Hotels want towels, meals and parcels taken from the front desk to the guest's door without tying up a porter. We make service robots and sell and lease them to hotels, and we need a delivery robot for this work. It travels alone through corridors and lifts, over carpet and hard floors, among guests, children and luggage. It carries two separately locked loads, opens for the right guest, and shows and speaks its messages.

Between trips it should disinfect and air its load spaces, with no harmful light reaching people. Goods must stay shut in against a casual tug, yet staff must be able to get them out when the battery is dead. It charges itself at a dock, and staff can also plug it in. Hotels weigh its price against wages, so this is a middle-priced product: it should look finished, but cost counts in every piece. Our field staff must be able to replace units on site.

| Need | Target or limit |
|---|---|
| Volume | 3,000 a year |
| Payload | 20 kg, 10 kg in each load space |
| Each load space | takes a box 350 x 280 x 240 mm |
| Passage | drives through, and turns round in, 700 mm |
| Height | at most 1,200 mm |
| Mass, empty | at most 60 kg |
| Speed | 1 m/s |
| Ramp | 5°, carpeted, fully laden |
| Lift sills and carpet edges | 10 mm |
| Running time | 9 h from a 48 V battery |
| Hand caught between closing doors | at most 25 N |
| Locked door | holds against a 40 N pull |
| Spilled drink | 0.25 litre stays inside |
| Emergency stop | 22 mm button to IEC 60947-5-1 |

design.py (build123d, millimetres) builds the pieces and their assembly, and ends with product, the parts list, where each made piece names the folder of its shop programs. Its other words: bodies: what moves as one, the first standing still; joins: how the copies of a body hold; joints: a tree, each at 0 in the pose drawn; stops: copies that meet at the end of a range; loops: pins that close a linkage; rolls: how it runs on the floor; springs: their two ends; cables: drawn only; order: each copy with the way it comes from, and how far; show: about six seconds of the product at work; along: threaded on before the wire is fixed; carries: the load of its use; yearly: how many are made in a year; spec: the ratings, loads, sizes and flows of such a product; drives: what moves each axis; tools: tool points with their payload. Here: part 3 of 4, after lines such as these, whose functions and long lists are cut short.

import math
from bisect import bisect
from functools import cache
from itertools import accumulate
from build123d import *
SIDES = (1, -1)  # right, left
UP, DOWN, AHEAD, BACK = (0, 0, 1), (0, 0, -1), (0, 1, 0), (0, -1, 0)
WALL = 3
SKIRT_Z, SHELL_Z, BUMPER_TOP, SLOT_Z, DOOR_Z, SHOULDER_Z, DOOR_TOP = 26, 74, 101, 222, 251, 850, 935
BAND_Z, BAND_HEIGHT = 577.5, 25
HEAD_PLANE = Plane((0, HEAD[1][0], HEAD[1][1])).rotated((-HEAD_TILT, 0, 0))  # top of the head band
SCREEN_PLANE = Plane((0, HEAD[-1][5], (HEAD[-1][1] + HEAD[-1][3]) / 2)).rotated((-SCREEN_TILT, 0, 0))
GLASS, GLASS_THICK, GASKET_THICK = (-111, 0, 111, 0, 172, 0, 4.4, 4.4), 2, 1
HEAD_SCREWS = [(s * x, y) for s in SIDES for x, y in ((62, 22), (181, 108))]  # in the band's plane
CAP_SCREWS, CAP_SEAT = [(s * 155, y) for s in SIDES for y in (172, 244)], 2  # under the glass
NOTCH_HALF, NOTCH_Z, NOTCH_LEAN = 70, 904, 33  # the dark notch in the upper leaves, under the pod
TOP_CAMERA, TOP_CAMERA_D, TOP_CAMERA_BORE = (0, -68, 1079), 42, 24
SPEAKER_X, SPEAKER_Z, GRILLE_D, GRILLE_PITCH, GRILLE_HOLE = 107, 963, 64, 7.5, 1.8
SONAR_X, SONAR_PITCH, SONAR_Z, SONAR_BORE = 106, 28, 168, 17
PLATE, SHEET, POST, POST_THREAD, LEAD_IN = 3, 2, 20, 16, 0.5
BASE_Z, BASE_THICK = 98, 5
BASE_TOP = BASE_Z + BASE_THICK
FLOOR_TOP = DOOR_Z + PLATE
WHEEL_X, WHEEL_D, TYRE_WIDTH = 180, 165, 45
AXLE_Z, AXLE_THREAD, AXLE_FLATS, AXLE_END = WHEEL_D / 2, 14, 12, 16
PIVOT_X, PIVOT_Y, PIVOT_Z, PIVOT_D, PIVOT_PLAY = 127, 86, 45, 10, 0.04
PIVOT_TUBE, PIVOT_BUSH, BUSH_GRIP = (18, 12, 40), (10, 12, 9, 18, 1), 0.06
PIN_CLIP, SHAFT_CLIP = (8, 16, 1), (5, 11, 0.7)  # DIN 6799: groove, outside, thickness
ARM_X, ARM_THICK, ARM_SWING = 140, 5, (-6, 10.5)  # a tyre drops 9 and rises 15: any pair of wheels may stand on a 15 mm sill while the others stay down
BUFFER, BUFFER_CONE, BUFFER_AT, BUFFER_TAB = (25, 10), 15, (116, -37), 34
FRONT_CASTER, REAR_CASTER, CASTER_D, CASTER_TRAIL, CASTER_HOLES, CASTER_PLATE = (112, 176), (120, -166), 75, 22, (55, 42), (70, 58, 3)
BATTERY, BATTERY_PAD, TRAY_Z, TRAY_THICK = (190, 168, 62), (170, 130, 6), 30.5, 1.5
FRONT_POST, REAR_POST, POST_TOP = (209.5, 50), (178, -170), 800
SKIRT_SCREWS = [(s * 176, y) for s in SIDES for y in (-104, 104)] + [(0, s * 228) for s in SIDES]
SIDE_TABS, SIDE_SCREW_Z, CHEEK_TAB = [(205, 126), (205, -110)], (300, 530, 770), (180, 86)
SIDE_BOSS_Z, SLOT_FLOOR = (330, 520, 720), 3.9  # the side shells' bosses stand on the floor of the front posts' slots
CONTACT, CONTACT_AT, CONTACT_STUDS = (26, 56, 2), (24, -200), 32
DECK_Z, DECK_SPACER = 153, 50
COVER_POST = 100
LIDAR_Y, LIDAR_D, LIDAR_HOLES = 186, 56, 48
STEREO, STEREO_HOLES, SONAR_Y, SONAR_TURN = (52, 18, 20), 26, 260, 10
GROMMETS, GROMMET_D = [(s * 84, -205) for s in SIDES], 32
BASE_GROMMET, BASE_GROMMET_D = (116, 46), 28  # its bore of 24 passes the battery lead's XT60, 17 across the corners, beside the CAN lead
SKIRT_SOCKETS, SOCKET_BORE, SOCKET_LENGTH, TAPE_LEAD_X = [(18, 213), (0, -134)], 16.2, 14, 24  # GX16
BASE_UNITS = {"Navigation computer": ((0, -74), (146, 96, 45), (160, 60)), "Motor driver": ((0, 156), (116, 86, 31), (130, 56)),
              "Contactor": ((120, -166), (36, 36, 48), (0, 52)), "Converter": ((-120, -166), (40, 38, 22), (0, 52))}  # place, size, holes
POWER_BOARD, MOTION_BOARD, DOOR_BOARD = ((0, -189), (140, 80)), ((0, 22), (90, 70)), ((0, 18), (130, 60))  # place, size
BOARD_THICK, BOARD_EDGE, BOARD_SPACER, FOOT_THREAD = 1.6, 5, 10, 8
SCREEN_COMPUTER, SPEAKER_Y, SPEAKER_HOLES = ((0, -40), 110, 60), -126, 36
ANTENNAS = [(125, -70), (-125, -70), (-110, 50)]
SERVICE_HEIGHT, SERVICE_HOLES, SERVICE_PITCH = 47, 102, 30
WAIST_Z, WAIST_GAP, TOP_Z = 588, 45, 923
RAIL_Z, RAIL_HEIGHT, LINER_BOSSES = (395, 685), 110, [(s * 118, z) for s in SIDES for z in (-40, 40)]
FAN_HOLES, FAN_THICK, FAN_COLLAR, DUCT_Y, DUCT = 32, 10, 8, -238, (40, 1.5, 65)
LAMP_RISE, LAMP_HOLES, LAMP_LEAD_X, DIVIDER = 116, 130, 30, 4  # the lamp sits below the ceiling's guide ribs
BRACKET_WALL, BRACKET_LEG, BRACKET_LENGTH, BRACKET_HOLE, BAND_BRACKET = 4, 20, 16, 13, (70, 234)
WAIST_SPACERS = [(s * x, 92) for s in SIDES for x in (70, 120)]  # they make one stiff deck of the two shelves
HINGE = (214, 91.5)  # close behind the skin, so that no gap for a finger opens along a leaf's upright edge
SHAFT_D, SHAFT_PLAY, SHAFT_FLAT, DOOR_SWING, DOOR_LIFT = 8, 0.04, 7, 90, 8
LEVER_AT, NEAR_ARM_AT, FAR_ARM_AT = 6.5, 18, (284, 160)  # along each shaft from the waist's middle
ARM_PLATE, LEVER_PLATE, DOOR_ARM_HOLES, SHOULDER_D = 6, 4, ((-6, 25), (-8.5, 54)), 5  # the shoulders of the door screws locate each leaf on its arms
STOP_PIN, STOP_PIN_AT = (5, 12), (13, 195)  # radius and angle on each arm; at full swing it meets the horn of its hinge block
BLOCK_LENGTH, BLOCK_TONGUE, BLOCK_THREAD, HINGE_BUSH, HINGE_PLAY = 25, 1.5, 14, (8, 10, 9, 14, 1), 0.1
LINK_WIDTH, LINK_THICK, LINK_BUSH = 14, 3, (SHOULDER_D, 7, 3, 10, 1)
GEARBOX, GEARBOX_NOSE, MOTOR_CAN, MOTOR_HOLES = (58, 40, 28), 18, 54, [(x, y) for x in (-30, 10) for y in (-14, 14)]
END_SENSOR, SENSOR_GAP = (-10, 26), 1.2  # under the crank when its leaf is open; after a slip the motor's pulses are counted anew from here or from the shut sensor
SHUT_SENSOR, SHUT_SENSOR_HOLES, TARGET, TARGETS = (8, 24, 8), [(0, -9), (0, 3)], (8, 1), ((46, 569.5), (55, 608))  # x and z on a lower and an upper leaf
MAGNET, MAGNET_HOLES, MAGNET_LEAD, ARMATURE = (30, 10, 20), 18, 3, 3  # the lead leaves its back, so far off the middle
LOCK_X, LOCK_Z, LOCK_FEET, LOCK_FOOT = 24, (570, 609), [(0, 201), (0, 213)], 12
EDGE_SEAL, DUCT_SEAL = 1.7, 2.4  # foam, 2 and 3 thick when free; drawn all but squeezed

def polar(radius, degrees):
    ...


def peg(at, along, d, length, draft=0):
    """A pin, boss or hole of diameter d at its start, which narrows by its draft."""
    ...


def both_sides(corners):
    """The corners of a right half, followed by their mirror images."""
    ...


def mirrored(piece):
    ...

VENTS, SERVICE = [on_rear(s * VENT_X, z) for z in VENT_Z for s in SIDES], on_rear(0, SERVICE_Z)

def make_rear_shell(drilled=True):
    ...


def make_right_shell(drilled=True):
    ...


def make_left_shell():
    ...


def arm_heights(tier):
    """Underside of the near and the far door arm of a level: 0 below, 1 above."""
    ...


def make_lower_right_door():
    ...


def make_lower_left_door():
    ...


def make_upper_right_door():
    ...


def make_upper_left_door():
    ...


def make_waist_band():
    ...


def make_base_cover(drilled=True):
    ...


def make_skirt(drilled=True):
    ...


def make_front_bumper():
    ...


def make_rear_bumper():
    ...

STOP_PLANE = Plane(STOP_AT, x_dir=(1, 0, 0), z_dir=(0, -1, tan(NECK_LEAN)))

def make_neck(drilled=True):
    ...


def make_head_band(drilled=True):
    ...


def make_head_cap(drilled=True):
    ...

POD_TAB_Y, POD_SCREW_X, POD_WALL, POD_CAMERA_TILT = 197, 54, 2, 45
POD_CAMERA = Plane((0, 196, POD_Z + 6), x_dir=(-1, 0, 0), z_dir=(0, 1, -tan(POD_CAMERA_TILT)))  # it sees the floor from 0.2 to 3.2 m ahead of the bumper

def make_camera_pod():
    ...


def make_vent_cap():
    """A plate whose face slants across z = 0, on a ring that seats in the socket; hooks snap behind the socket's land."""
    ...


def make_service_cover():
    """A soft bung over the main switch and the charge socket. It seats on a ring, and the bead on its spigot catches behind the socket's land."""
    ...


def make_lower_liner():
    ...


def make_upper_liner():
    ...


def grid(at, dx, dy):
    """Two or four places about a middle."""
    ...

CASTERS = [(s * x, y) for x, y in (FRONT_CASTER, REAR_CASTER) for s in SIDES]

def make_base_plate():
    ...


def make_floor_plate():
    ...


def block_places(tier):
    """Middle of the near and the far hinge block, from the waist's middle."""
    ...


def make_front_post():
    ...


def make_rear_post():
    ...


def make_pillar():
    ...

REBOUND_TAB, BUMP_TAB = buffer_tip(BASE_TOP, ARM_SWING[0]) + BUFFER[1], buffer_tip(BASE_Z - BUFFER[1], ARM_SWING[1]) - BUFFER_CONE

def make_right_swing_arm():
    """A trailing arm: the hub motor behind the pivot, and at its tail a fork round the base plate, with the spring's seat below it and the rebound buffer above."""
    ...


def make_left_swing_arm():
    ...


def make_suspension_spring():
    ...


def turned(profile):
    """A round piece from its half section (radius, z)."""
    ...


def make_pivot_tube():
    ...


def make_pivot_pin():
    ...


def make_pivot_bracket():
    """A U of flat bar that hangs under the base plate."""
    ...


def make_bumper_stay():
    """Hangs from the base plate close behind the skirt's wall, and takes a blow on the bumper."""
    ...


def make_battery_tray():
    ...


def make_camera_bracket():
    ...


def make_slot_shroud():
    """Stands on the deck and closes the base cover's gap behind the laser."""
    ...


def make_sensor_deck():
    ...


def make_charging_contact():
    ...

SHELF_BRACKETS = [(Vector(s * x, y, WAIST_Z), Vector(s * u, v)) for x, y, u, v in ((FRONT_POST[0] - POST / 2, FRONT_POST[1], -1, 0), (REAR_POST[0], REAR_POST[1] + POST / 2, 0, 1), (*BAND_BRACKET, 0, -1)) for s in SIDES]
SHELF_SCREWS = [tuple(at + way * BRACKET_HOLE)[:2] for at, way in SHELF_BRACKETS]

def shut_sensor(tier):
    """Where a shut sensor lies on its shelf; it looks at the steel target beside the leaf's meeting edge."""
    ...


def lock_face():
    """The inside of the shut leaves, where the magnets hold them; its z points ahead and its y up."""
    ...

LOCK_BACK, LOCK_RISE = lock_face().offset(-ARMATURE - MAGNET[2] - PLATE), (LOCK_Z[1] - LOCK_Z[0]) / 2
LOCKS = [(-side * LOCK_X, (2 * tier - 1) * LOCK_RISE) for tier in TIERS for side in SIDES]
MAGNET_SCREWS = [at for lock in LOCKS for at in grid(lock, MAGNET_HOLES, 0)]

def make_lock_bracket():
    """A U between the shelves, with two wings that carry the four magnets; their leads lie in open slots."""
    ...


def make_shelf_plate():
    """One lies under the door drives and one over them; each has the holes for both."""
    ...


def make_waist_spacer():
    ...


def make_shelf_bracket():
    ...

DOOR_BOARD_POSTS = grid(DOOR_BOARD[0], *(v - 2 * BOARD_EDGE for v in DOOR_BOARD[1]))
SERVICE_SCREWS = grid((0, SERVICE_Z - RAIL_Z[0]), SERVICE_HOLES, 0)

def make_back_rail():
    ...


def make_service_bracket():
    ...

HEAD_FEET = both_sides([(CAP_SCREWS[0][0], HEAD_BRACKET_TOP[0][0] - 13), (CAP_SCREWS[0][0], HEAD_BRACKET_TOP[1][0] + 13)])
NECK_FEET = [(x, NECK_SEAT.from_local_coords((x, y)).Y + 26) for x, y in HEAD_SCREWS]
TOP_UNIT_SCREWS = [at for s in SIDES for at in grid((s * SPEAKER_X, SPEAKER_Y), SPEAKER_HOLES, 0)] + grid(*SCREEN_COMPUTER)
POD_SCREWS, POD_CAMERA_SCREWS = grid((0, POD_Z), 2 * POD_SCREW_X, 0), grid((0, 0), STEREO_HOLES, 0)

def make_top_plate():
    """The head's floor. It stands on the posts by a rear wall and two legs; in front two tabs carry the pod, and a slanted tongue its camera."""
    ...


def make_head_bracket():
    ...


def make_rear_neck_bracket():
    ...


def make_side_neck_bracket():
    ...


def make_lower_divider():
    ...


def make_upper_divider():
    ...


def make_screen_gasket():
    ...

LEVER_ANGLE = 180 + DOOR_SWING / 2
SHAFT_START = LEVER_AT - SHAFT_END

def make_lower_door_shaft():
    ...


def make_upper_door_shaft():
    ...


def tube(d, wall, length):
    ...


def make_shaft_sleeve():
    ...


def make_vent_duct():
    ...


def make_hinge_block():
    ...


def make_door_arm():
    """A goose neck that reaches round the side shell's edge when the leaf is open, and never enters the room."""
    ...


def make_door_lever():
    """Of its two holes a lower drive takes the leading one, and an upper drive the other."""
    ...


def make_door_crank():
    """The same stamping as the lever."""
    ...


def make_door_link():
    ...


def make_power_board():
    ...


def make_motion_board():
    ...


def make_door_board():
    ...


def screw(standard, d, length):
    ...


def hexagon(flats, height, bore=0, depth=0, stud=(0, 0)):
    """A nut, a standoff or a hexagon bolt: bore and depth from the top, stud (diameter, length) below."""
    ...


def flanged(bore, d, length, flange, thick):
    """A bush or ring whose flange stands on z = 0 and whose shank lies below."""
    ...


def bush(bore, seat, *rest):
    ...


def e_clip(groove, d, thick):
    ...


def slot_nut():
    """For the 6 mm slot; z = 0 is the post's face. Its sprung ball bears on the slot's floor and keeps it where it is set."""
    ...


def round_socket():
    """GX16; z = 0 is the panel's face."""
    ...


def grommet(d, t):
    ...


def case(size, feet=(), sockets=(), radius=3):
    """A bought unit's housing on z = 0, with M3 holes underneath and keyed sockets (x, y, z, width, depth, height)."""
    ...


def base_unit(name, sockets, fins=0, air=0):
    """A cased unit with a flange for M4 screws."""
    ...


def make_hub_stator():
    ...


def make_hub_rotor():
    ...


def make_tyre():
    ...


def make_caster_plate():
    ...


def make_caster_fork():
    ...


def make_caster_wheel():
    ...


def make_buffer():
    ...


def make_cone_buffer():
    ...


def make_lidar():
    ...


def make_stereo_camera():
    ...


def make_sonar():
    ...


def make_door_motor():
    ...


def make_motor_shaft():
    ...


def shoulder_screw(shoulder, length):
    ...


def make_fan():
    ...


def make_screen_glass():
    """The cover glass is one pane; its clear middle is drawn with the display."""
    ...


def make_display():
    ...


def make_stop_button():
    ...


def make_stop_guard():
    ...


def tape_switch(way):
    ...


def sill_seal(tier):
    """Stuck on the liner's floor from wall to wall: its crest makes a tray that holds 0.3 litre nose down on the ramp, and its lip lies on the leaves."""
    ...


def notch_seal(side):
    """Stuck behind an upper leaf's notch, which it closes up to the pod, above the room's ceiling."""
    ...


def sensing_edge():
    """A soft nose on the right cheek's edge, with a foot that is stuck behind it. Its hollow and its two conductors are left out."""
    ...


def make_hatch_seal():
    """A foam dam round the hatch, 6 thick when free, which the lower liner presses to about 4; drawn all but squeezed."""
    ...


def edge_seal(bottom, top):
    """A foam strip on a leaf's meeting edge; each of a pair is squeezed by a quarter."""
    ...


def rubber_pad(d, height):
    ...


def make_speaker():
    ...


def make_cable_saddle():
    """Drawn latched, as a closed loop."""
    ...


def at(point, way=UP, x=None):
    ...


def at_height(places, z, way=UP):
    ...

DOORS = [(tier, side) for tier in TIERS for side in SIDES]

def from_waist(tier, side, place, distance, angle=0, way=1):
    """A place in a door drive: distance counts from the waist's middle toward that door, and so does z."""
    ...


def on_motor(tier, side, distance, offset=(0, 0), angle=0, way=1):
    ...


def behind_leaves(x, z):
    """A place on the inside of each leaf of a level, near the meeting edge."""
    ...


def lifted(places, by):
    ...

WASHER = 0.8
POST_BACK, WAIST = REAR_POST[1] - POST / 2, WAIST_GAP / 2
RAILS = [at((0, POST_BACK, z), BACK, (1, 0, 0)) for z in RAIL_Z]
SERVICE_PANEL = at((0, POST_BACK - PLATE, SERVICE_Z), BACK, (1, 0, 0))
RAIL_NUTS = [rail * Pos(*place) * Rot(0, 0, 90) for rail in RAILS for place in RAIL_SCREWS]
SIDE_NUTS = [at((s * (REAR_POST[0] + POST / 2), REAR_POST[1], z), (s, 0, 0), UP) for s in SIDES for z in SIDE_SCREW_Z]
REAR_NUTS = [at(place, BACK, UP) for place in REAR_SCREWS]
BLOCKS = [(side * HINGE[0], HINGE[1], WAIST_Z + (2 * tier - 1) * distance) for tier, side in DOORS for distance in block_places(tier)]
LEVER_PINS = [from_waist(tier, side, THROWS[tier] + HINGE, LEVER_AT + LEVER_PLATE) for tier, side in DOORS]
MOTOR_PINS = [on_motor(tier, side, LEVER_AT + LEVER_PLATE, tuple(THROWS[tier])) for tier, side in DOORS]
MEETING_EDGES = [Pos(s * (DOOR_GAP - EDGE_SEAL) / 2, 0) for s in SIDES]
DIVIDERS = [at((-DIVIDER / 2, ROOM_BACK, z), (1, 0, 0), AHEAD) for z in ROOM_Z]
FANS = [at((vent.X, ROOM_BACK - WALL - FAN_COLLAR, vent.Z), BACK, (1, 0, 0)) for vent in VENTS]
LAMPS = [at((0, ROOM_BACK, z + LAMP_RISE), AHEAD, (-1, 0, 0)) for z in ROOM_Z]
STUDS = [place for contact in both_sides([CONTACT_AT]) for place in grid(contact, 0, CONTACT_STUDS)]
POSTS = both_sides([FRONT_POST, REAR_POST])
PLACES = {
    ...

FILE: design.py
    "Post top screw": at_height(POSTS, POST_TOP + SHEET),
    "Floor grommet": at_height(GROMMETS, DOOR_Z),
    "Slot nut": sorted(RAIL_NUTS + SIDE_NUTS + REAR_NUTS, key=lambda place: place.position.Z),
    "Back rail": RAILS,
    "Rail screw": lifted(RAIL_NUTS, PLATE),
    "Rail standoff": [rail * Pos(*place) for rail in RAILS for place in DOOR_BOARD_POSTS],
    "Door board": [rail * Pos(*DOOR_BOARD[0], 8) * Rot(0, 0, 180 * tier) for tier, rail in enumerate(RAILS)],
    "Door board screw": [rail * Pos(*place, 8 + BOARD_THICK) for rail in RAILS for place in DOOR_BOARD_POSTS],
    "Cable saddle": [rail * Pos(x, z, PLATE) for rail in RAILS for x, _ in GROMMETS for z in (-44, 16)],
    "Service screw": [RAILS[0] * Pos(*place) * Rot(180, 0, 0) for place in SERVICE_SCREWS],
    "Liner screw": [rail * Pos(*place, PLATE) for rail in RAILS for place in LINER_BOSSES],
    "Floor pad": at_height(both_sides([(130, 145)]), FLOOR_TOP, DOWN),
    "Shelf pad": at_height(both_sides([(90, 145)]), WAIST_Z + WAIST + SHEET, DOWN),
    "Floor middle pad": at_height(both_sides([(115, -10)]), FLOOR_TOP, DOWN),
    "Shelf middle pad": at_height(both_sides([(90, -10)]), WAIST_Z + WAIST + SHEET, DOWN),
    "Fan": FANS,
    "Fan screw": [fan * Pos(k * FAN_HOLES / 2, k * FAN_HOLES / 2, FAN_THICK) for fan in FANS for k in SIDES],
    "Germicidal lamp": LAMPS,
    "Lamp screw": [lamp * Pos(k * LAMP_HOLES / 2, 0, -WALL) * Rot(180, 0, 0) for lamp in LAMPS for k in SIDES],
    "Shelf plate": [Pos(0, 0, WAIST_Z - WAIST - SHEET), Pos(0, 0, WAIST_Z + WAIST)],
    "Shelf bracket": [at(place, Vector(UP).cross(way), UP) for place, way in SHELF_BRACKETS],
    "Shelf screw": at_height(SHELF_SCREWS, WAIST_Z - WAIST - SHEET, DOWN) + at_height(SHELF_SCREWS, WAIST_Z + WAIST + SHEET),
    "Waist spacer": at_height(WAIST_SPACERS, WAIST_Z - WAIST),
    "Spacer screw": at_height(WAIST_SPACERS, WAIST_Z - WAIST - SHEET, DOWN) + at_height(WAIST_SPACERS, WAIST_Z + WAIST + SHEET),
    "Bracket screw": [at(place - way * POST, -way) for place, way in SHELF_BRACKETS[:4]],
    "Band screw": [at(place + way * BRACKET_WALL, way) for place, way in SHELF_BRACKETS[4:]],
    "Door motor": [on_motor(*door, -WAIST) for door in DOORS],
    "Door motor shaft": [on_motor(*door, LEVER_AT, angle=LEVER_ANGLE) for door in DOORS],
    "End sensor": [on_motor(tier, side, -WAIST, END_SENSOR) for tier, side in DOORS],
    "Shut sensor": [from_waist(tier, side, shut_sensor(tier), WAIST, 90 + 90 * side * (2 * tier - 1), -1) for tier, side in DOORS],
    "Shut sensor screw": [from_waist(tier, side, shut_sensor(tier) + hole, WAIST + SHEET) for tier, side in DOORS for hole in SHUT_SENSOR_HOLES],
    "Sensor target": [place for target in TARGETS for place in behind_leaves(*target)],
    "Drive screw": [on_motor(*door, -WAIST - SHEET, place, way=-1) for door in DOORS for place in [*MOTOR_HOLES, END_SENSOR]],
    "Door crank": [on_motor(*door, LEVER_AT, angle=LEVER_ANGLE) for door in DOORS],
    "Crank washer": [on_motor(*door, LEVER_AT + LEVER_PLATE) for door in DOORS],
    "Crank screw": [on_motor(*door, LEVER_AT + LEVER_PLATE + WASHER) for door in DOORS],
    "Crank pin": MOTOR_PINS,
    "Lever pin": LEVER_PINS,
    "Door link": lifted([at((a.position + b.position) / 2, Plane(a).z_dir, b.position - a.position) for a, b in zip(LEVER_PINS, MOTOR_PINS)], LINK_BUSH[4]),
    "Link bush": [pin * Pos(0, 0, LINK_BUSH[4]) * Rot(180, 0, 0) for pins in zip(LEVER_PINS, MOTOR_PINS) for pin in pins],
    "Door lever": [from_waist(*door, HINGE, LEVER_AT, LEVER_ANGLE) for door in DOORS],
    "Lower door shaft": [from_waist(0, s, HINGE, SHAFT_START, LEVER_ANGLE) for s in SIDES],
    "Upper door shaft": [from_waist(1, s, HINGE, SHAFT_START, LEVER_ANGLE) for s in SIDES],
    "Shaft sleeve": [from_waist(*door, HINGE, LEVER_AT + LEVER_PLATE) for door in DOORS],
    "Lever clip": [from_waist(*door, HINGE, LEVER_AT, 180, -1) for door in DOORS],
    "Arm clip": [from_waist(*door, HINGE, FAR_ARM_AT[door[0]] + ARM_PLATE, 90) for door in DOORS],
    "Hinge block": [at(block, (0, 0, block[0]), (block[0], 0, 0)) for block in BLOCKS],
    "Block screw": [at((math.copysign(FRONT_POST[0], x), FRONT_POST[1] - POST / 2, z), BACK) for x, _, z in BLOCKS],
    "Hinge bush": [from_waist(*door, HINGE, distance + way * BLOCK_LENGTH / 2, 0, way) for door in DOORS for distance, way in zip(block_places(door[0]), (-1, 1))],
    "Door arm": [at((side * HINGE[0], HINGE[1], z + ARM_PLATE * (side < 0)), (0, 0, side), (side, 0, 0)) for tier, side in DOORS for z in arm_heights(tier)],
    "Door screw": [Pos(side * (HINGE[0] + x), HINGE[1] + y, z + ARM_PLATE) for tier, side in DOORS for z in arm_heights(tier) for x, y in DOOR_ARM_HOLES],
    "Stop pin": [from_waist(tier, side, polar(*STOP_PIN_AT) + HINGE, distance, 0, way) for tier, side in DOORS for distance, way in ((NEAR_ARM_AT, 1), (FAR_ARM_AT[tier] + ARM_PLATE, -1))],
    "Door magnet": [LOCK_BACK.location * Pos(*lock, PLATE) for lock in LOCKS],
    "Door armature": [lock_face().location * Pos(*lock, -ARMATURE) for lock in LOCKS],
    "Magnet screw": [LOCK_BACK.location * Pos(*place) * Rot(180, 0, 0) for place in MAGNET_SCREWS],
    "Lock bracket screw": at_height(LOCK_FEET, WAIST_Z - WAIST - SHEET, DOWN) + at_height(LOCK_FEET, WAIST_Z + WAIST + SHEET),
    "Lower edge seal": MEETING_EDGES,
    "Upper edge seal": MEETING_EDGES,
    "Head bracket": [Pos(s * CAP_SCREWS[0][0], 0) for s in SIDES],
    "Rear neck bracket": [Pos(s * HEAD_SCREWS[0][0], 0) for s in SIDES],
    "Side neck bracket": [Pos(s * HEAD_SCREWS[1][0], 0) for s in SIDES],
    "Head bracket screw": at_height(HEAD_FEET + NECK_FEET, TOP_Z, DOWN),
    "Cheek nut": at_height(both_sides([CHEEK_TAB]), TOP_Z, DOWN),
    "Cheek screw": at_height(both_sides([CHEEK_TAB]), TOP_Z + SHEET + WALL),
    "Speaker": at_height(both_sides([(SPEAKER_X, SPEAKER_Y)]), TOP_Z + SHEET),
    "Antenna": at_height(ANTENNAS, TOP_Z + SHEET),
    "Head unit screw": at_height(TOP_UNIT_SCREWS, TOP_Z, DOWN),
    "Pod camera screw": [POD_CAMERA.location * Pos(*place, -SHEET) * Rot(180, 0, 0) for place in POD_CAMERA_SCREWS],
    "Pod screw": [at((x, POD_TAB_Y - SHEET, z), BACK) for x, z in POD_SCREWS],
    "Side screw": lifted(SIDE_NUTS, WALL),
    "Side boss screw": [at((s * (FRONT_POST[0] - SLOT_FLOOR), FRONT_POST[1], z), (-s, 0, 0)) for s in SIDES for z in SIDE_BOSS_Z],
    "Side foot screw": at_height(both_sides(SIDE_TABS), BASE_Z - WALL, DOWN),
    "Rear screw": lifted(REAR_NUTS, WALL),
    "Vent duct": [at((vent.X, DUCT_Y, vent.Z), AHEAD) for vent in VENTS],
    "Duct seal": [at((vent.X, DUCT_Y + DUCT[2], vent.Z), AHEAD) for vent in VENTS],
    "Vent cap": [at(vent, BACK, (vent.X, 0, 0)) for vent in VENTS],
    "Skirt screw": at_height(SKIRT_SCREWS, BASE_Z - WALL, DOWN),
    "Charging contact": at_height(both_sides([CONTACT_AT]), SKIRT_Z - CONTACT[2]),
    "Contact stud": at_height(STUDS, SKIRT_Z - CONTACT[2]),
    "Contact nut": at_height(STUDS, SKIRT_Z + WALL),
    "Terminal nut": at_height(STUDS[1::2], SKIRT_Z + WALL + 3.2),  # the lead's ring terminal between the two nuts is left out
    "Head screw": [HEAD_PLANE.location * Pos(x, y) for x, y in HEAD_SCREWS],
    "Cap screw": [HEAD_PLANE.location * Pos(x, y, CAP_SEAT + WALL) for x, y in CAP_SCREWS],
}


def placed(name, piece):
    return [place * piece for place in PLACES[name]]


def copies(*names, share=0, of=1):
    """The copies of some pieces, or those of one side, level, caster or door."""
    counts = {name: len(PLACES.get(name, [0])) // of for name in names}
    return [f"{name}-{share * count + k + 1}" for name, count in counts.items() for k in range(count)]


if __name__ == "__main__":
    m3x6, m3x8, m4x6, m4x8, m5x8, m5x12 = (screw("ISO7380", *size) for size in ((3, 6), (3, 8), (4, 6), (4, 8), (5, 8), (5, 12)))
    flanged_m4x8, shaft_clip, link_pin = screw("ISO7380-2", 4, 8), e_clip(*SHAFT_CLIP), shoulder_screw(LINK_THICK + LINK_BUSH[4] + 0.2, LEVER_PLATE)
    in_base = {name: Pos(*unit[0], BASE_TOP) for name, unit in BASE_UNITS.items()}
    assembly = Compound(children=[
        Pos(0, 0, BASE_Z) * make_base_plate(),  # Base plate-1
        *placed("Pillar", make_pillar()),  # Pillar
        *placed("Pillar foot screw", m5x12),  # Pillar foot screw
        *placed("Pillar top screw", m5x12),  # Pillar top screw
        *placed("Base grommet", grommet(BASE_GROMMET_D, BASE_THICK)),  # Base grommet
        *placed("Skirt socket", round_socket()),  # Skirt socket
        *placed("Skirt socket nut", hexagon(19, 3, 16)),  # Skirt socket nut
        *placed("Bumper stay", make_bumper_stay()),  # Bumper stay
        *placed("Stay screw", screw("ISO7380", 5, 10)),  # Stay screw
        *placed("Caster plate", make_caster_plate()),  # Caster plate
        *placed("Caster fork", make_caster_fork()),  # Caster fork
        *placed("Caster wheel", make_caster_wheel()),  # Caster wheel
        *placed("Caster screw", m5x8),  # Caster screw
        *placed("Pivot bracket", make_pivot_bracket()),  # Pivot bracket
        *placed("Pivot bracket screw", m5x8),  # Pivot bracket screw
        *placed("Pivot tube", make_pivot_tube()),  # Pivot tube
        *placed("Pivot bush", bush(*PIVOT_BUSH)),  # Pivot bush
        *placed("Pivot pin", make_pivot_pin()),  # Pivot pin
        *placed("Pivot clip", e_clip(*PIN_CLIP)),  # Pivot clip
        *placed("Hub stator", make_hub_stator()),  # Hub stator
        *placed("Hub encoder", tube(56, 18, 4)),  # Hub encoder
        *placed("Hub rotor", make_hub_rotor()),  # Hub rotor
        *placed("Hub magnets", tube(114, 3.4, 24)),  # Hub magnets
        *placed("Tyre", make_tyre()),  # Tyre
        *placed("Hub bearing inner", tube(21.4, 3.2, 11)),  # Hub bearing inner
        *placed("Hub bearing outer", tube(35, 6.75, 11)),  # Hub bearing outer
        *placed("Axle washer", tube(28, 6.5, 2.5)),  # Axle washer
        *placed("Axle nut", hexagon(21, 7, AXLE_THREAD)),  # Axle nut
        *placed("Rebound buffer", make_buffer()),  # Rebound buffer
        *placed("Bump buffer", make_cone_buffer()),  # Bump buffer
        *placed("Spring buffer", make_buffer()),  # Spring buffer
        *placed("Suspension spring", make_suspension_spring()),  # Suspension spring
        *placed("Tray screw", m5x8),  # Tray screw
        *placed("Unit screw", m4x6),  # Unit screw
        *placed("Board standoff", hexagon(5.5, BOARD_SPACER, 3, 7, (3, 5))),  # Board standoff
        *placed("Board screw", m3x6),  # Board screw
        *placed("Base standoff", hexagon(7, DECK_SPACER, 4, 10, (4, 5))),  # Base standoff
        *placed("Cover standoff", hexagon(7, COVER_POST, 4, 10).cut(peg((0, 0, 0), UP, 4, 10))),  # Cover standoff
        *placed("Cover foot screw", screw("ISO7380", 4, 10)),  # Cover foot screw
        *placed("Deck screw", m4x8),  # Deck screw
        *placed("Cover screw", flanged_m4x8),  # Cover screw
        *placed("Camera bracket", make_camera_bracket()),  # Camera bracket
        *placed("Stereo camera", make_stereo_camera()),  # Stereo camera
        *placed("Camera screw", m3x8),  # Camera screw
        *placed("Sonar", make_sonar()),  # Sonar
        *placed("Deck bracket screw", m3x6),  # Deck bracket screw
        *placed("Sensor screw", m3x8),  # Sensor screw
        *placed("Front post", make_front_post()),  # Front post
        *placed("Rear post", make_rear_post()),  # Rear post
        *placed("Post foot screw", m5x12),  # Post foot screw
        *placed("Post top screw", m5x12),  # Post top screw
        *placed("Floor grommet", grommet(GROMMET_D, PLATE)),  # Floor grommet
        *placed("Slot nut", slot_nut()),  # Slot nut
        *placed("Back rail", make_back_rail()),  # Back rail
        *placed("Rail screw", m4x8),  # Rail screw
        *placed("Rail standoff", tube(4.2, 0.6, 8)),  # Rail standoff
        *placed("Door board", make_door_board()),  # Door board
        *placed("Door board screw", m3x6),  # Door board screw
        *placed("Cable saddle", make_cable_saddle()),  # Cable saddle
        *placed("Service screw", m3x6),  # Service screw
        *placed("Liner screw", screw("TAPPING", 4.2, 13)),  # Liner screw
        *placed("Floor pad", rubber_pad(20, 2)),  # Floor pad
        *placed("Shelf pad", rubber_pad(20, 3.5)),  # Shelf pad
        *placed("Floor middle pad", rubber_pad(20, 3.5)),  # Floor middle pad
        *placed("Shelf middle pad", rubber_pad(20, 5)),  # Shelf middle pad
        *placed("Fan", make_fan()),  # Fan
        *placed("Fan screw", screw("TAPPING", 2.9, 16)),  # Fan screw
        *placed("Germicidal lamp", case((150, 16, 14), grid((0, 0), LAMP_HOLES, 0))),  # Germicidal lamp
        *placed("Lamp screw", m3x8),  # Lamp screw
        *placed("Shelf plate", make_shelf_plate()),  # Shelf plate
        *placed("Shelf bracket", make_shelf_bracket()),  # Shelf bracket
        *placed("Shelf screw", m4x6),  # Shelf screw
        *placed("Waist spacer", make_waist_spacer()),  # Waist spacer
        *placed("Spacer screw", screw("ISO7380", 5, 10)),  # Spacer screw
        *placed("Bracket screw", screw("ISO7380-2", 4, 25)),  # Bracket screw
        *placed("Band screw", screw("TAPPING", 2.9, 13)),  # Band screw
        *placed("Door motor", make_door_motor()),  # Door motor
        *placed("Door motor shaft", make_motor_shaft()),  # Door motor shaft
        *placed("End sensor", case((10, 10, WAIST + LEVER_AT - SENSOR_GAP), [(0, 0)], radius=1)),  # End sensor
        *placed("Shut sensor", case(SHUT_SENSOR, SHUT_SENSOR_HOLES, radius=1)),  # Shut sensor
        *placed("Shut sensor screw", m3x6),  # Shut sensor screw
        *placed("Sensor target", peg((0, 0, 0), DOWN, *TARGET)),  # Sensor target
        *placed("Drive screw", m3x6),  # Drive screw
        *placed("Door crank", make_door_crank()),  # Door crank
        *placed("Crank washer", tube(9, 2.35, WASHER)),  # Crank washer
        *placed("Crank screw", m4x6),  # Crank screw
        *placed("Crank pin", link_pin),  # Crank pin
        *placed("Lever pin", link_pin),  # Lever pin
        *placed("Door link", make_door_link()),  # Door link
        *placed("Link bush", bush(*LINK_BUSH)),  # Link bush
        *placed("Door lever", make_door_lever()),  # Door lever
        *placed("Lower door shaft", make_lower_door_shaft()),  # Lower door shaft
        *placed("Upper door shaft", make_upper_door_shaft()),  # Upper door shaft
        *placed("Shaft sleeve", make_shaft_sleeve()),  # Shaft sleeve
        *placed("Lever clip", shaft_clip),  # Lever clip
        *placed("Arm clip", shaft_clip),  # Arm clip
        *placed("Hinge block", make_hinge_block()),  # Hinge block
        *placed("Block screw", screw("ISO7380-2", 4, 30)),  # Block screw
        *placed("Hinge bush", bush(*HINGE_BUSH)),  # Hinge bush
        *placed("Door arm", make_door_arm()),  # Door arm
        *placed("Door screw", shoulder_screw(WALL, ARM_PLATE)),  # Door screw
        *placed("Stop pin", tube(STOP_PIN[0] + BUSH_GRIP, 1, STOP_PIN[1])),  # Stop pin
        *placed("Door magnet", case(MAGNET, grid((0, 0), MAGNET_HOLES, 0), radius=1)),  # Door magnet
        *placed("Door armature", case((*MAGNET[:2], ARMATURE), radius=1)),  # Door armature
        *placed("Magnet screw", m3x8),  # Magnet screw
        *placed("Lock bracket screw", m4x6),  # Lock bracket screw
        *placed("Lower edge seal", edge_seal(DOOR_Z, BAND_Z - 2)),  # Lower edge seal
        *placed("Upper edge seal", edge_seal(BAND_Z + BAND_HEIGHT + 2, NOTCH_Z)),  # Upper edge seal
        *placed("Head bracket", make_head_bracket()),  # Head bracket
        *placed("Rear neck bracket", make_rear_neck_bracket()),  # Rear neck bracket
        *placed("Side neck bracket", make_side_neck_bracket()),  # Side neck bracket
        *placed("Head bracket screw", m4x6),  # Head bracket screw
        *placed("Cheek nut", flanged(4, 5.4, 0.9, 7.9, 2)),  # Cheek nut
        *placed("Cheek screw", flanged_m4x8),  # Cheek screw
        *placed("Speaker", make_speaker()),  # Speaker
        *placed("Antenna", case((12, 12, 50))),  # Antenna
        *placed("Head unit screw", m3x6),  # Head unit screw
        *placed("Pod camera screw", m3x6),  # Pod camera screw
        *placed("Pod screw", screw("TAPPING", 3.5, 13)),  # Pod screw
        *placed("Side screw", flanged_m4x8),  # Side screw
        *placed("Side boss screw", screw("TAPPING", 2.9, 16)),  # Side boss screw
        *placed("Side foot screw", flanged_m4x8),  # Side foot screw
        *placed("Rear screw", screw("ISO4762", 4, 8)),  # Rear screw
        *placed("Vent duct", make_vent_duct()),  # Vent duct
        *placed("Duct seal", tube(*DUCT[:2], DUCT_SEAL)),  # Duct seal
        *placed("Vent cap", make_vent_cap()),  # Vent cap
        *placed("Skirt screw", flanged_m4x8),  # Skirt screw
        *placed("Charging contact", make_charging_contact()),  # Charging contact
        *placed("Contact stud", turned([(0, 0), (2, 0), (2, 12), (0, 12)])),  # Contact stud
        *placed("Contact nut", hexagon(7, 3.2, 4)),  # Contact nut
        *placed("Terminal nut", hexagon(7, 3.2, 4)),  # Terminal nut
        *placed("Head screw", screw("ISO7380-2", 4, 10)),  # Head screw
        *placed("Cap screw", flanged_m4x8),  # Cap screw
        Pos() * make_right_swing_arm(),  # Right swing arm-1
        Pos() * make_left_swing_arm(),  # Left swing arm-1
        Pos(0, 0, TRAY_Z) * make_battery_tray(),  # Battery tray-1
        Pos(0, 0, TRAY_Z + TRAY_THICK) * case(BATTERY, sockets=[(BATTERY[0] / 2, BASE_GROMMET[1], 28, 12, 16, 12)], radius=6),  # Battery-1
        Pos(0, 0, TRAY_Z + TRAY_THICK + BATTERY[2]) * case(BATTERY_PAD),  # Battery pad-1
        in_base["Navigation computer"] * base_unit("Navigation computer", [(0, 49, 28, 100, 6, 10), (-40, -49, 28, 40, 6, 10)], 16, 5),  # Navigation computer-1
        in_base["Motor driver"] * base_unit("Motor driver", [(0, -45, 18, 96, 8, 12)], 13),  # Motor driver-1
        in_base["Contactor"] * base_unit("Contactor", [(0, 0, 48, 26, 12, 10)]),  # Contactor-1
        in_base["Converter"] * base_unit("Converter", [(0, 0, 22, 22, 10, 8)]),  # Converter-1
        Pos(*POWER_BOARD[0], BASE_TOP + BOARD_SPACER) * make_power_board(),  # Power board-1
        Pos(*MOTION_BOARD[0], BASE_TOP + BOARD_SPACER) * make_motion_board(),  # Motion board-1
        Pos(0, 0, DECK_Z) * make_sensor_deck(),  # Sensor deck-1
        Pos() * make_slot_shroud(),  # Slot shroud-1
        Pos(0, LIDAR_Y, DECK_Z + PLATE) * make_lidar(),  # Lidar-1
        Pos(0, 0, DOOR_Z) * make_floor_plate(),  # Floor plate-1
        Pos() * make_top_plate(),  # Top plate-1
        Pos() * make_lower_liner(),  # Lower liner-1
        Pos() * make_upper_liner(),  # Upper liner-1
        DIVIDERS[0] * make_lower_divider(),  # Lower divider-1
        DIVIDERS[1] * make_upper_divider(),  # Upper divider-1
        Pos() * sill_seal(0),  # Lower sill seal-1
        Pos() * sill_seal(1),  # Upper sill seal-1
        Pos() * notch_seal(1),  # Right notch seal-1
        Pos() * notch_seal(-1),  # Left notch seal-1
        Pos() * sensing_edge(),  # Right sensing edge-1
        Pos() * mirrored(sensing_edge()),  # Left sensing edge-1
        Pos() * make_lock_bracket(),  # Lock bracket-1
        Pos(0, 0, FLOOR_TOP) * make_hatch_seal(),  # Hatch seal-1
        SERVICE_PANEL * make_service_bracket(),  # Service bracket-1
        SERVICE_PANEL * Pos(-SERVICE_PITCH / 2, 0, SERVICE_HEIGHT) * case((21, 15, 2), sockets=[(0, 0, -5.5, 19, 12.7, 11), (0, 0, -14, 7.8, 4.8, 6.2), (0, 0, 3, 16.6, 10, 4)], radius=1),  # Main switch-1
        SERVICE_PANEL * Pos(SERVICE_PITCH / 2, 0, SERVICE_HEIGHT) * round_socket(),  # Charge socket-1
        SERVICE_PANEL * Pos(SERVICE_PITCH / 2, 0, SERVICE_HEIGHT - PLATE - 3) * hexagon(19, 3, 16),  # Charge socket nut-1
        Pos(*SCREEN_COMPUTER[0], TOP_Z + SHEET) * case((130, 80, 24), grid((0, 0), *SCREEN_COMPUTER[1:]), [(0, 0, 14, 100, 88, 9)]),  # Screen computer-1
        POD_CAMERA.location * make_stereo_camera(),  # Pod camera-1
        Pos() * make_rear_shell(),  # Rear shell-1
        Pos() * make_right_shell(),  # Right shell-1
        Pos() * make_left_shell(),  # Left shell-1
        Pos() * make_lower_right_door(),  # Lower right door-1
        Pos() * make_lower_left_door(),  # Lower left door-1
        Pos() * make_upper_right_door(),  # Upper right door-1
        Pos() * make_upper_left_door(),  # Upper left door-1
        Pos() * make_waist_band(),  # Waist band-1
        Pos() * make_base_cover(),  # Base cover-1
        Pos() * make_skirt(),  # Skirt-1
        Pos() * make_front_bumper(),  # Front bumper-1
        Pos() * make_rear_bumper(),  # Rear bumper-1
        Pos() * tape_switch(1),  # Front tape switch-1
        Pos() * tape_switch(-1),  # Rear tape switch-1
        Pos() * make_neck(),  # Neck-1
        Pos() * make_head_band(),  # Head band-1
        Pos() * make_head_cap(),  # Head cap-1
        Pos() * make_camera_pod(),  # Camera pod-1
        at(SERVICE, BACK, (1, 0, 0)) * make_service_cover(),  # Service cover-1
        SCREEN_PLANE.offset(-GLASS_THICK - GASKET_THICK).location * make_screen_gasket(),  # Screen gasket-1
        SCREEN_PLANE.location * make_screen_glass(),  # Screen glass-1
        SCREEN_PLANE.location * make_display(),  # Display-1
        Pos(*TOP_CAMERA) * turned([(0, -18), (11.8, -18), (11.8, 0), (TOP_CAMERA_D / 2, 0), (TOP_CAMERA_D / 2, 1.5, 1), (0, 1.5)]),  # Top camera-1

        STOP_PLANE.location * make_stop_button(),  # Stop button-1
        STOP_PLANE.location * make_stop_guard(),  # Stop guard-1
        STOP_PLANE.offset(-WALL - 6.22).location * hexagon(27, 6, 22),  # Stop button nut-1
    ])


# ================================================================ pieces
WHITE, BLACK, CHARCOAL = "#e6e3df plastic", "#141416 plastic", "#232427 plastic"
STEEL, SOFT_STEEL, ALUMINIUM, SECTION = "mild steel S235", "steel DC01", "aluminium 5052-H32", "aluminium 6063-T6"
STRONG_STEEL, HARD_STEEL = "structural steel S355", "steel C45"  # the first is the cold-forming S355MC, which bends to one thickness
MADE = [
    ("PC-ABS", WHITE, "Rear shell, Right shell, Left shell, Lower right door, Lower left door, Upper right door, Upper left door, Base cover, Neck, Head cap"),
    ("TPE", WHITE, "Service cover"), ("ABS", BLACK, "Waist band, Skirt"), ("ABS", "#85858c paint", "Head band"), ("PC", BLACK, "Camera pod"),
    ("PP", "#c4c1bd plastic", "Vent cap"), ("ASA", "light grey plastic", "Lower liner, Upper liner, Lower divider, Upper divider"), ("PVC", "grey plastic", "Vent duct"),
    ("foam", "black rubber", "Front bumper, Rear bumper, Screen gasket"),  # the bumpers are denser, self-skinning polyurethane, which passes a touch on to the tape switches
    (STEEL, "black paint", "Base plate, Pivot tube"), (STRONG_STEEL, "black paint", "Right swing arm, Left swing arm"), (STEEL, "white paint", "Floor plate"),
    (STEEL, "zinc steel", "Pivot bracket, Bumper stay, Door link, Head bracket, Rear neck bracket, Side neck bracket"), (HARD_STEEL, "zinc steel", "Door arm, Door crank, Door lever"),
    (SOFT_STEEL, "zinc steel", "Battery tray, Camera bracket, Service bracket, Lock bracket"),
    ("alloy steel 42CrMo4", "blackened steel", "Lower door shaft, Upper door shaft"),  # bought quenched and tempered, 42CrMo4+QT
    ("stainless steel 303", "stainless steel", "Pivot pin"), ("spring steel", "blackened steel", "Suspension spring"),
    (ALUMINIUM, "aluminium", "Sensor deck, Shelf plate, Back rail, Top plate"), (ALUMINIUM, "white paint", "Slot shroud"),
    (SECTION, "aluminium", "Front post, Rear post, Pillar, Waist spacer, Shelf bracket, Hinge block, Shaft sleeve"),
    ("brass C260", "nickel", "Charging contact"), ("FR4", "green plastic", "Power board, Motion board, Door board"),
]
# Screws and axle nuts that clamp only metal go in with thread locker, which the joins leave out
# Screws on moulded pieces have a nylon patch instead, as locker cracks PC-ABS: flanged heads take 0.5 N m and the rear screws 0.25, under 15 MPa on the seat.
STANDARD = {
    "ISO7380 M3x6": "Board screw, Door board screw, Deck bracket screw, Service screw, Drive screw, Shut sensor screw, Head unit screw, Pod camera screw",
    "ISO7380 M3x8": "Sensor screw, Camera screw, Lamp screw, Magnet screw",
    "ISO7380 M4x6": "Unit screw, Shelf screw, Crank screw, Head bracket screw, Lock bracket screw",
    "ISO7380 M4x8": "Deck screw, Rail screw", "ISO7380 M4x10": "Cover foot screw", "ISO4762 M4x8": "Rear screw",
    "ISO7380 M5x8": "Tray screw, Caster screw, Pivot bracket screw", "ISO7380 M5x10": "Spacer screw, Stay screw",
    "ISO7380 M5x12": "Pillar foot screw, Pillar top screw, Post foot screw, Post top screw",
    "TAPPING 2.9x13": "Band screw", "TAPPING 2.9x16": "Fan screw, Side boss screw", "TAPPING 3.5x13": "Pod screw", "TAPPING 4.2x13": "Liner screw",
    "ISO4035 M14x1.5": "Axle nut", "ISO4032 M4": "Contact nut, Terminal nut", "CLINCH M4": "Cheek nut", "STANDOFF M3x8": "Rail standoff", "STUD M4x12": "Contact stud",
    "ISO7089 M4": "Crank washer", "ISO7089 M14": "Axle washer", "DIN6799 8": "Pivot clip", "DIN6799 5": "Lever clip, Arm clip",
    "FOOT 20x2": "Floor pad", "FOOT 20x3.5": "Shelf pad, Floor middle pad", "FOOT 20x5": "Shelf middle pad",
    "SWITCH rocker": "Main switch",  # a type rated for 60 V DC and 3 A
}


def thread(d, start, end, place=(0, 0), male=False, pitch=None):
    return {"male": male, "d": d, "pitch": pitch or {3: 0.5, 4: 0.7, 6: 1}[d], "from": [*place, start], "to": [*place, end]}


def feet(places):
    return [thread(3, 0, FOOT_THREAD, place) for place in places]


def unit(name, finish, grams, threads=(), **words):
    return {"bought": name, "finish": finish, "grams": grams, **({"threads": list(threads)} if threads else {}), **words}


HUB = "6.5 inch brushless hub motor 48 V 150 W, 5 N m, with tyre, 6202-2RS bearings, Hall sensors and 4096-count encoder"
CASTER = "twin-wheel swivel castor 75 mm, 60 kg, ball race, plate 70 x 58 with holes 55 x 42"
GEARMOTOR = "worm gear motor 24 V 4 W 500:1, 10 rpm, 1 N m, self-locking, with pulse encoder and a friction clutch on its output that slips at 2 N m"
FLANGED = {8: "Cover screw, Cheek screw, Side screw, Side foot screw, Skirt screw, Cap screw", 10: "Head screw", 25: "Bracket screw", 30: "Block screw"}
SCREEN = "11.6 inch touch screen with cover glass, 12 V 6 W"
BOUGHT = {
    "Hub stator": unit(HUB, "steel", 1450, [thread(AXLE_THREAD, 0, -AXLE_END, male=True, pitch=1.5)]),
    "Hub encoder": unit(HUB, "green plastic", 20), "Hub rotor": unit(HUB, "black paint", 700), "Hub magnets": unit(HUB, "nickel", 200),
    "Tyre": unit(HUB, "black rubber", 430), "Hub bearing inner": unit(HUB, "steel", 15), "Hub bearing outer": unit(HUB, "steel", 30),
    "Caster plate": unit(CASTER, "zinc steel", 130), "Caster fork": unit(CASTER, CHARCOAL, 130), "Caster wheel": unit(CASTER, "dark grey plastic", 170),
    "Pivot bush": unit("flanged polymer plain bush 10 x 12 x 10", "grey plastic", 1), "Link bush": unit("flanged polymer plain bush 5 x 7 x 4", "grey plastic", 0.2),
    "Hinge bush": unit("flanged polymer plain bush 8 x 10 x 10", "grey plastic", 0.5),
    **{name: unit("rubber buffer 25 x 10 with M6 stud", "black rubber", 10, [thread(6, 0, -5, male=True)]) for name in ("Rebound buffer", "Spring buffer")},
    "Bump buffer": unit("conical rubber buffer 25 x 15 with M6 stud", "black rubber", 10, [thread(6, 0, -5, male=True)]),
    "Base grommet": unit("rubber grommet for a 28 mm hole", "black rubber", 2, material="rubber"), "Floor grommet": unit("rubber grommet for a 32 mm hole", "black rubber", 2, material="rubber"),
    **{name: unit(f"flanged button head screw M4 x {length}, ISO 7380-2", "blackened steel", round(0.7 + 0.08 * length, 1), [thread(4, 0, -length, male=True)])
       for length, names in FLANGED.items() for name in names.split(", ")},
    "Cable saddle": unit("self-adhesive nylon wire saddle", WHITE, 2),
    "Slot nut": unit("T-slot nut M4 with spring ball, slot 6", "zinc steel", 2, [thread(4, -0.6, -5.2)]),
    "Board standoff": unit("hexagon standoff M3 x 10, male-female", "brass", 2, [thread(3, 0, -5, male=True), thread(3, BOARD_SPACER, 3)]),
    "Base standoff": unit("hexagon standoff M4 x 50, male-female", "zinc steel", 16, [thread(4, 0, -5, male=True), thread(4, DECK_SPACER, DECK_SPACER - 10)]),
    "Cover standoff": unit("hexagon standoff M4 x 100, female-female", "zinc steel", 32, [thread(4, 0, 10), thread(4, COVER_POST, COVER_POST - 10)]),
    "Battery": unit("lithium-ion battery pack 48 V 12 Ah with protection board (BMS), thermistor, XT60 socket and CAN port", "blue plastic", 4300),
    "Battery pad": unit("self-adhesive foam pad 170 x 130 x 6", "black rubber", 20, material="foam"),
    "Navigation computer": unit("fanless navigation computer 12 V 15 W", "black paint", 900),
    "Motor driver": unit("dual hub servo driver 48 V, 2 x 15 A peak, CAN, with inrush limiter, hardware enable and a relay that shorts the windings when its supply is cut", "black paint", 420),
    "Contactor": unit("DC contactor 60 V 30 A, coil 24 V 2 W", BLACK, 130), "Converter": unit("DC-DC converter 48 V to 24 V 3 A", "aluminium", 70),
    "Lidar": unit("270 degree laser scanner 12 V 3 W", BLACK, 250, feet(grid((0, 0), LIDAR_HOLES, LIDAR_HOLES))),
    **{name: unit("stereo depth camera, USB 5 V 1.5 W", BLACK, 40, feet(grid((0, 0), STEREO_HOLES, 0))) for name in ("Stereo camera", "Pod camera")},
    "Sonar": unit("ultrasonic ranging sensor 5 V 0.1 W, RS485", BLACK, 25, feet(grid((0, 0), SONAR_PITCH, 0))),
    "Top camera": unit("infrared ceiling camera with adhesive flange, USB 5 V 1 W", BLACK, 20),
    "Door motor": unit(GEARMOTOR, "zinc steel", 320, feet(MOTOR_HOLES)), "Door motor shaft": unit(GEARMOTOR, "steel", 8, [thread(4, LEVER_PLATE - 0.2, LEVER_PLATE - 10)]),
    "End sensor": unit("inductive proximity sensor 24 V 0.1 W, 3 mm", "yellow plastic", 8, feet([(0, 0)])),
    "Shut sensor": unit("flat inductive proximity sensor 24 V 0.1 W, 2 mm", "yellow plastic", 6, feet(SHUT_SENSOR_HOLES)), "Sensor target": unit("self-adhesive steel disc 8 x 1", "zinc steel", 0.4),
    **{name: unit("shoulder screw 5 x 4, M4", "steel", 2, [thread(4, 0, -LEVER_PLATE, male=True)]) for name in ("Crank pin", "Lever pin")},
    "Door screw": unit("shoulder screw 5 x 3, M4, with nylon patch", "steel", 2, [thread(4, 0, -ARM_PLATE, male=True)]),
    "Stop pin": unit("spring pin 5 x 12, ISO 8752", "blackened steel", 1.1),  # 5.4 across when free; drawn all but squeezed and without its slit
    "Door magnet": unit("holding electromagnet 30 x 10 x 20, 24 V 1.5 W, 50 N", "zinc steel", 40, feet(grid((0, 0), MAGNET_HOLES, 0))),
    "Door armature": unit("steel armature plate 30 x 10 x 2 for a holding magnet, on 1 mm acrylic tape", "zinc steel", 5),
    **{name: unit("self-adhesive anti-pinch sensing edge 4 mm, EPDM, trips at 10 N, with 8k2 end resistor", "light grey rubber", 5, material="rubber") for name in ("Right sensing edge", "Left sensing edge")},
    "Fan": unit("exhaust fan 40 x 10, 24 V 1 W", BLACK, 15),
    "Germicidal lamp": unit("UV-C LED lamp with guard, 24 V 3 W", "aluminium", 45, feet(grid((0, 0), LAMP_HOLES, 0))),
    **{name: unit("self-adhesive silicone lip seal 14 mm high, cut to length", "grey rubber", 50, material="silicone") for name in ("Lower sill seal", "Upper sill seal")},
    **{name: unit("self-adhesive soft open-cell foam strip 2.5 x 2, cut to length", "black rubber", 0.3, material="foam") for name in ("Lower edge seal", "Upper edge seal")},
    **{name: unit("self-adhesive EPDM strip 25 x 3, cut to length", "black rubber", 8, material="rubber") for name in ("Right notch seal", "Left notch seal")},
    "Hatch seal": unit("self-adhesive closed-cell foam strip 8 x 6, cut to length", "black rubber", 4, material="foam"),
    "Duct seal": unit("self-adhesive foam ring 40 x 37 x 3", "black rubber", 0.1, material="foam"),
    **{name: unit("tape switch 16 x 5, 24 V, with 8k2 end resistor", "black rubber", 35, material="rubber") for name in ("Front tape switch", "Rear tape switch")},
    **{name: unit(f"GX16 {kind} 60 V 5 A", "nickel", 14, [thread(16, 0, -SOCKET_LENGTH, male=True, pitch=1)]) for name, kind in (("Charge socket", "charge socket"), ("Skirt socket", "panel socket, 4 poles,"))},
    **{name: unit("panel nut M16 x 1", "nickel", 2, [thread(16, 0, 3, pitch=1)]) for name in ("Charge socket nut", "Skirt socket nut")},
    "Screen computer": unit("Android screen computer with amplifier, Wi-Fi and 4G, 12 V 6 W", "aluminium", 260, feet(grid((0, 0), *SCREEN_COMPUTER[1:]))),
    "Speaker": unit("boxed loudspeaker 4 ohm 3 W", BLACK, 95, feet(grid((0, 0), SPEAKER_HOLES, 0))), "Antenna": unit("self-adhesive antenna for Wi-Fi and 4G", BLACK, 10),
    "Screen glass": unit(SCREEN, "#08080a plastic", 180), "Display": unit(SCREEN, "#2a62e0 plastic", 480),
    "Stop button": unit("emergency stop button 22 mm, two opening contacts 24 V 3 A", "#c0181a plastic", 45, [thread(22, 2, -14, male=True, pitch=1)]),
    "Stop guard": unit("guard ring for a 22 mm stop button", "#c98a72 plastic", 8), "Stop button nut": unit("panel nut M22 x 1", BLACK, 3, [thread(22, 0, 6, pitch=1)]),
}
PIECES = {name: {"folder": name.lower().replace(" ", "_"), "material": material, "finish": finish} for material, finish, names in MADE for name in names.split(", ")}
PIECES |= {name: {"bought": size} for size, names in STANDARD.items() for name in names.split(", ")} | BOUGHT
PIECES["Door crank"] = PIECES["Door lever"]


# ================================================================ bodies and joints
def pairs(small, large, how):
    """Joins each copy of one piece to the copy of another that it belongs to."""
    many, few = copies(small), copies(large)
    return [[copy, few[k * len(few) // len(many)], how] for k, copy in enumerate(many)]


def hinge(name, on, point, axis, **words):
    return {"name": name, "type": "hinge", "on": on, "moves": name, "at": list(point), "axis": list(axis), **words}


JOINS = [
    ["Pivot tube-1", "Right swing arm-1", "weld"], ["Pivot tube-2", "Left swing arm-1", "weld"],  # MIG fillets
    ["Lower divider-1", "Lower liner-1", "rests"], ["Upper divider-1", "Upper liner-1", "rests"],
    # Removable retaining compound: the flats carry the torque, and it only keeps them from rattling. A leaf is driven until it lies on its magnet, whatever their play.
    *[[copy, copies("Lower door shaft", "Upper door shaft")[k], "glue"] for k in range(len(DOORS)) for copy in copies("Door arm", "Door lever", share=k, of=4)],
    *pairs("Door crank", "Door motor shaft", "glue"),
    *pairs("Pivot bush", "Pivot tube", "press"), *pairs("Link bush", "Door link", "press"), *pairs("Hinge bush", "Hinge block", "press"), *pairs("Stop pin", "Door arm", "press"),
    # Self-clinching: the sheet flows into a knurled groove
    *pairs("Rail standoff", "Back rail", "press"), *pairs("Cheek nut", "Top plate", "press"), *pairs("Contact stud", "Charging contact", "press"),
    *pairs("Vent cap", "Rear shell", "snap"), *pairs("Main switch", "Service bracket", "snap"), *pairs("Base grommet", "Base plate", "snap"), *pairs("Floor grommet", "Floor plate", "snap"),
    *pairs("Vent duct", "Rear shell", "glue"), *pairs("Front bumper", "Skirt", "glue"), *pairs("Rear bumper", "Skirt", "glue"),
    # Self-adhesive backs, which peel off for service; the screen's gasket is cut through and renewed
    *[[copy, "Shelf plate-2", "glue"] for copy in copies("Shelf pad", "Shelf middle pad")],
    *[[copy, "Floor plate-1", "glue"] for copy in copies("Floor pad", "Floor middle pad", "Hatch seal")],
    *[[f"{tier} edge seal-{k + 1}", f"{tier} {side} door-1", "glue"] for tier in ("Lower", "Upper") for k, side in enumerate(("right", "left"))],
    *[[*both, "glue"] for name in ("Sensor target", "Door armature") for both in zip(copies(name), copies("Lower right door", "Lower left door", "Upper right door", "Upper left door"))],
    *[join for names in (("Cable saddle", "Back rail"), ("Battery pad", "Battery"), ("Antenna", "Top plate"), ("Duct seal", "Vent duct"), ("Front tape switch", "Skirt"), ("Rear tape switch", "Skirt"),
                         ("Lower sill seal", "Lower liner"), ("Upper sill seal", "Upper liner"), ("Right notch seal", "Upper right door"), ("Left notch seal", "Upper left door"),
                         ("Right sensing edge", "Right shell"), ("Left sensing edge", "Left shell"),
                         ("Screen gasket", "Head cap"), ("Screen glass", "Screen gasket"), ("Top camera", "Head cap")) for join in pairs(*names, "glue")],
]
BODIES, JOINTS, LOOPS, STOPS, DRIVES, WHEELS, SPRINGS = {"frame": []}, [], [], [], [], [], []
SIDE_NAMES = ("right", "left")
CASTER_NAMES = [f"{end} {side} caster" for end in ("front", "rear") for side in SIDE_NAMES]
DOOR_NAMES = [f"{tier} {side}" for tier in ("lower", "upper") for side in SIDE_NAMES]
NOTCH_SEALS = copies("Right notch seal", "Left notch seal")

for k, (side, name) in enumerate(zip(SIDES, SIDE_NAMES)):
    arm, wheel, plate = f"{name} suspension", f"{name} wheel", f"{name.title()} swing arm-1"
    BODIES[arm] = [plate, *copies("Pivot tube", "Pivot bush", "Rebound buffer", "Bump buffer", "Hub stator", "Hub encoder", "Hub bearing inner", "Axle washer", "Axle nut", share=k, of=2)]
    BODIES[wheel] = copies("Hub rotor", "Hub magnets", "Tyre", "Hub bearing outer", share=k, of=2)
    JOINTS += [hinge(arm, "frame", (side * PIVOT_X, PIVOT_Y, PIVOT_Z), (-1, 0, 0), range=list(ARM_SWING)), hinge(wheel, arm, (side * WHEEL_X, 0, AXLE_Z), (-1, 0, 0))]
    STOPS += [{"joint": arm, "at": ARM_SWING[0], "between": [f"Rebound buffer-{k + 1}", "Base plate-1"]}, {"joint": arm, "at": ARM_SWING[1], "between": copies("Bump buffer", "Spring buffer", share=k, of=2)}]
    SPRINGS += [{"copy": f"Suspension spring-{k + 1}", "from": ["frame", [side * BUFFER_AT[0], BUFFER_AT[1], BASE_Z]], "to": [arm, [side * BUFFER_AT[0], BUFFER_AT[1], BUMP_TAB]]}]
    DRIVES += [{"joint": wheel, "by": copies("Hub stator", "Hub rotor", share=k, of=2), "rated": 5, "peak": 14, "speed": 695}]  # 1 m/s
    WHEELS += [[wheel, f"Tyre-{k + 1}"]]

for k, ((x, y), name) in enumerate(zip(CASTERS, CASTER_NAMES)):
    BODIES[name], BODIES[f"{name} wheel"] = [f"Caster fork-{k + 1}"], copies("Caster wheel", share=k, of=4)
    JOINTS += [hinge(name, "frame", (x, y, BASE_Z - 8), UP), hinge(f"{name} wheel", name, (x, y - CASTER_TRAIL, CASTER_D / 2), (-1, 0, 0))]
    WHEELS += [[f"{name} wheel", *BODIES[f"{name} wheel"]]]

for k, ((tier, side), name) in enumerate(zip(DOORS, DOOR_NAMES)):
    door, crank, link, axis = f"{name} door", f"{name} crank", f"{name} link", (0, 0, -side)
    BODIES[door] = [f"{name.capitalize()} door-1", *[f"{name.split()[0].title()} {piece}-{k % 2 + 1}" for piece in ("door shaft", "edge seal")],
                    *copies("Door arm", "Door screw", "Stop pin", "Door armature", "Shaft sleeve", "Door lever", "Lever pin", "Lever clip", "Arm clip", "Sensor target", share=k, of=4), *[NOTCH_SEALS[k % 2]] * tier]
    BODIES[crank] = copies("Door crank", "Door motor shaft", "Crank washer", "Crank screw", "Crank pin", share=k, of=4)
    BODIES[link] = copies("Door link", "Link bush", share=k, of=4)
    JOINTS += [hinge(crank, "frame", PLACES["Door crank"][k].position, axis, range=[0, DOOR_SWING]), hinge(link, crank, MOTOR_PINS[k].position, axis),
               hinge(door, "frame", BLOCKS[2 * k], axis, range=[0, DOOR_SWING])]
    STOPS += [{"joint": door, "at": 0, "between": copies("Door armature", "Door magnet", share=k, of=4)},
              *[{"joint": door, "at": DOOR_SWING, "between": copies("Stop pin", "Hinge block", share=2 * k + n, of=8)} for n in range(2)]]
    LOOPS += [{"between": [link, door], "at": list(LEVER_PINS[k].position), "axis": list(axis)}]
    DRIVES += [{"joint": crank, "by": copies("Door motor", "Door motor shaft", share=k, of=4), "rated": 1, "peak": 1.1, "speed": 60}]

# The service cover sticks in its socket and is pulled out to reach the main switch and the charge socket.
BODIES["service cover"] = copies("Service cover")
JOINTS += [{"name": "service cover", "type": "slide", "on": "frame", "moves": "service cover", "at": list(SERVICE), "axis": list(BACK), "range": [0, 30], "loose": True}]


# ================================================================ order of assembly
def put(names, way=UP, travel=60, share=0, of=1):
    """One step; a name with a number or an @ stands for itself, any other for its copies."""
    what = [copy for name in names.split(", ") for copy in ([name] if name[-1].isdigit() or name[0] == "@" else copies(name, share=share, of=of))]
    return {"put": what, "from": list(way), "travel": travel} if way else {"put": what}


def fasten(name, share=0, of=1, travel=20, back=1):
    """Steps for fasteners, each of which goes in along its own axis."""
    ways = {}
    for copy in copies(name, share=share, of=of):
        way = Plane(PLACES[name][int(copy.rpartition("-")[2]) - 1]).z_dir * back
        ways.setdefault(tuple(round(v, 4) for v in way), []).append(copy)
    return [{"put": some, "from": list(way), "travel": travel} for way, some in ways.items()]


def group(name, *steps):
    return {"group": name, "steps": list(steps)}


def wheel_steps(k, side):
    """The arm comes in low, with its spring nearly free, and the bracket's screws draw it up. The rebound buffer goes in last."""
    name, out, inward, one = SIDE_NAMES[k], (side, 0, 0), (-side, 0, 0), dict(share=k, of=2)
    return [*fasten("Spring buffer", **one),
            group(f"{name} arm", put(f"{name.title()} swing arm", None), put("Pivot tube", out, **one), *fasten("Pivot bush", **one), *fasten("Bump buffer", **one),
                  put("Pivot bracket", UP, 80, **one), put("Pivot pin", out, 70, **one), put("Pivot clip", DOWN, 30, **one),
                  put("Hub stator, Hub encoder, Hub rotor, Hub magnets, Tyre, Hub bearing inner, Hub bearing outer", out, 100, **one), put("Axle washer", inward, **one), put("Axle nut", inward, **one),
                  {"put": copies("Suspension spring", **one), "path": [[0, 0, BUFFER_CONE + 2], [0, -50, 0]]}),
            {"put": [f"@{name} arm"], "path": [[0, 0, -22], [160 * side, 0, 0]]}, *fasten("Pivot bracket screw", travel=70, **one),
            {"put": copies("Rebound buffer", **one), "path": [[0, 0, -10], [0, -36, 0], [0, 0, 60]]}]


def linkage_steps(tier):
    way, one = (0, 0, 2 * tier - 1), dict(share=tier, of=2)
    return [put(f"Shelf plate-{2 - tier}", None), put("Door motor, Door motor shaft", way, **one), put("End sensor", way, **one), *fasten("Drive screw", **one),
            put("Shut sensor", way, share=1 - tier, of=2), *fasten("Shut sensor screw", 1 - tier, 2),
            group(f"links {tier}", put("Door link", None, **one), *fasten("Link bush", **one), put("Door crank, Door lever", (0, 0, -way[2]), **one), *fasten("Crank pin", **one), *fasten("Lever pin", **one)),
            put(f"@links {tier}", way), put("Crank washer", way, **one), *fasten("Crank screw", **one)]
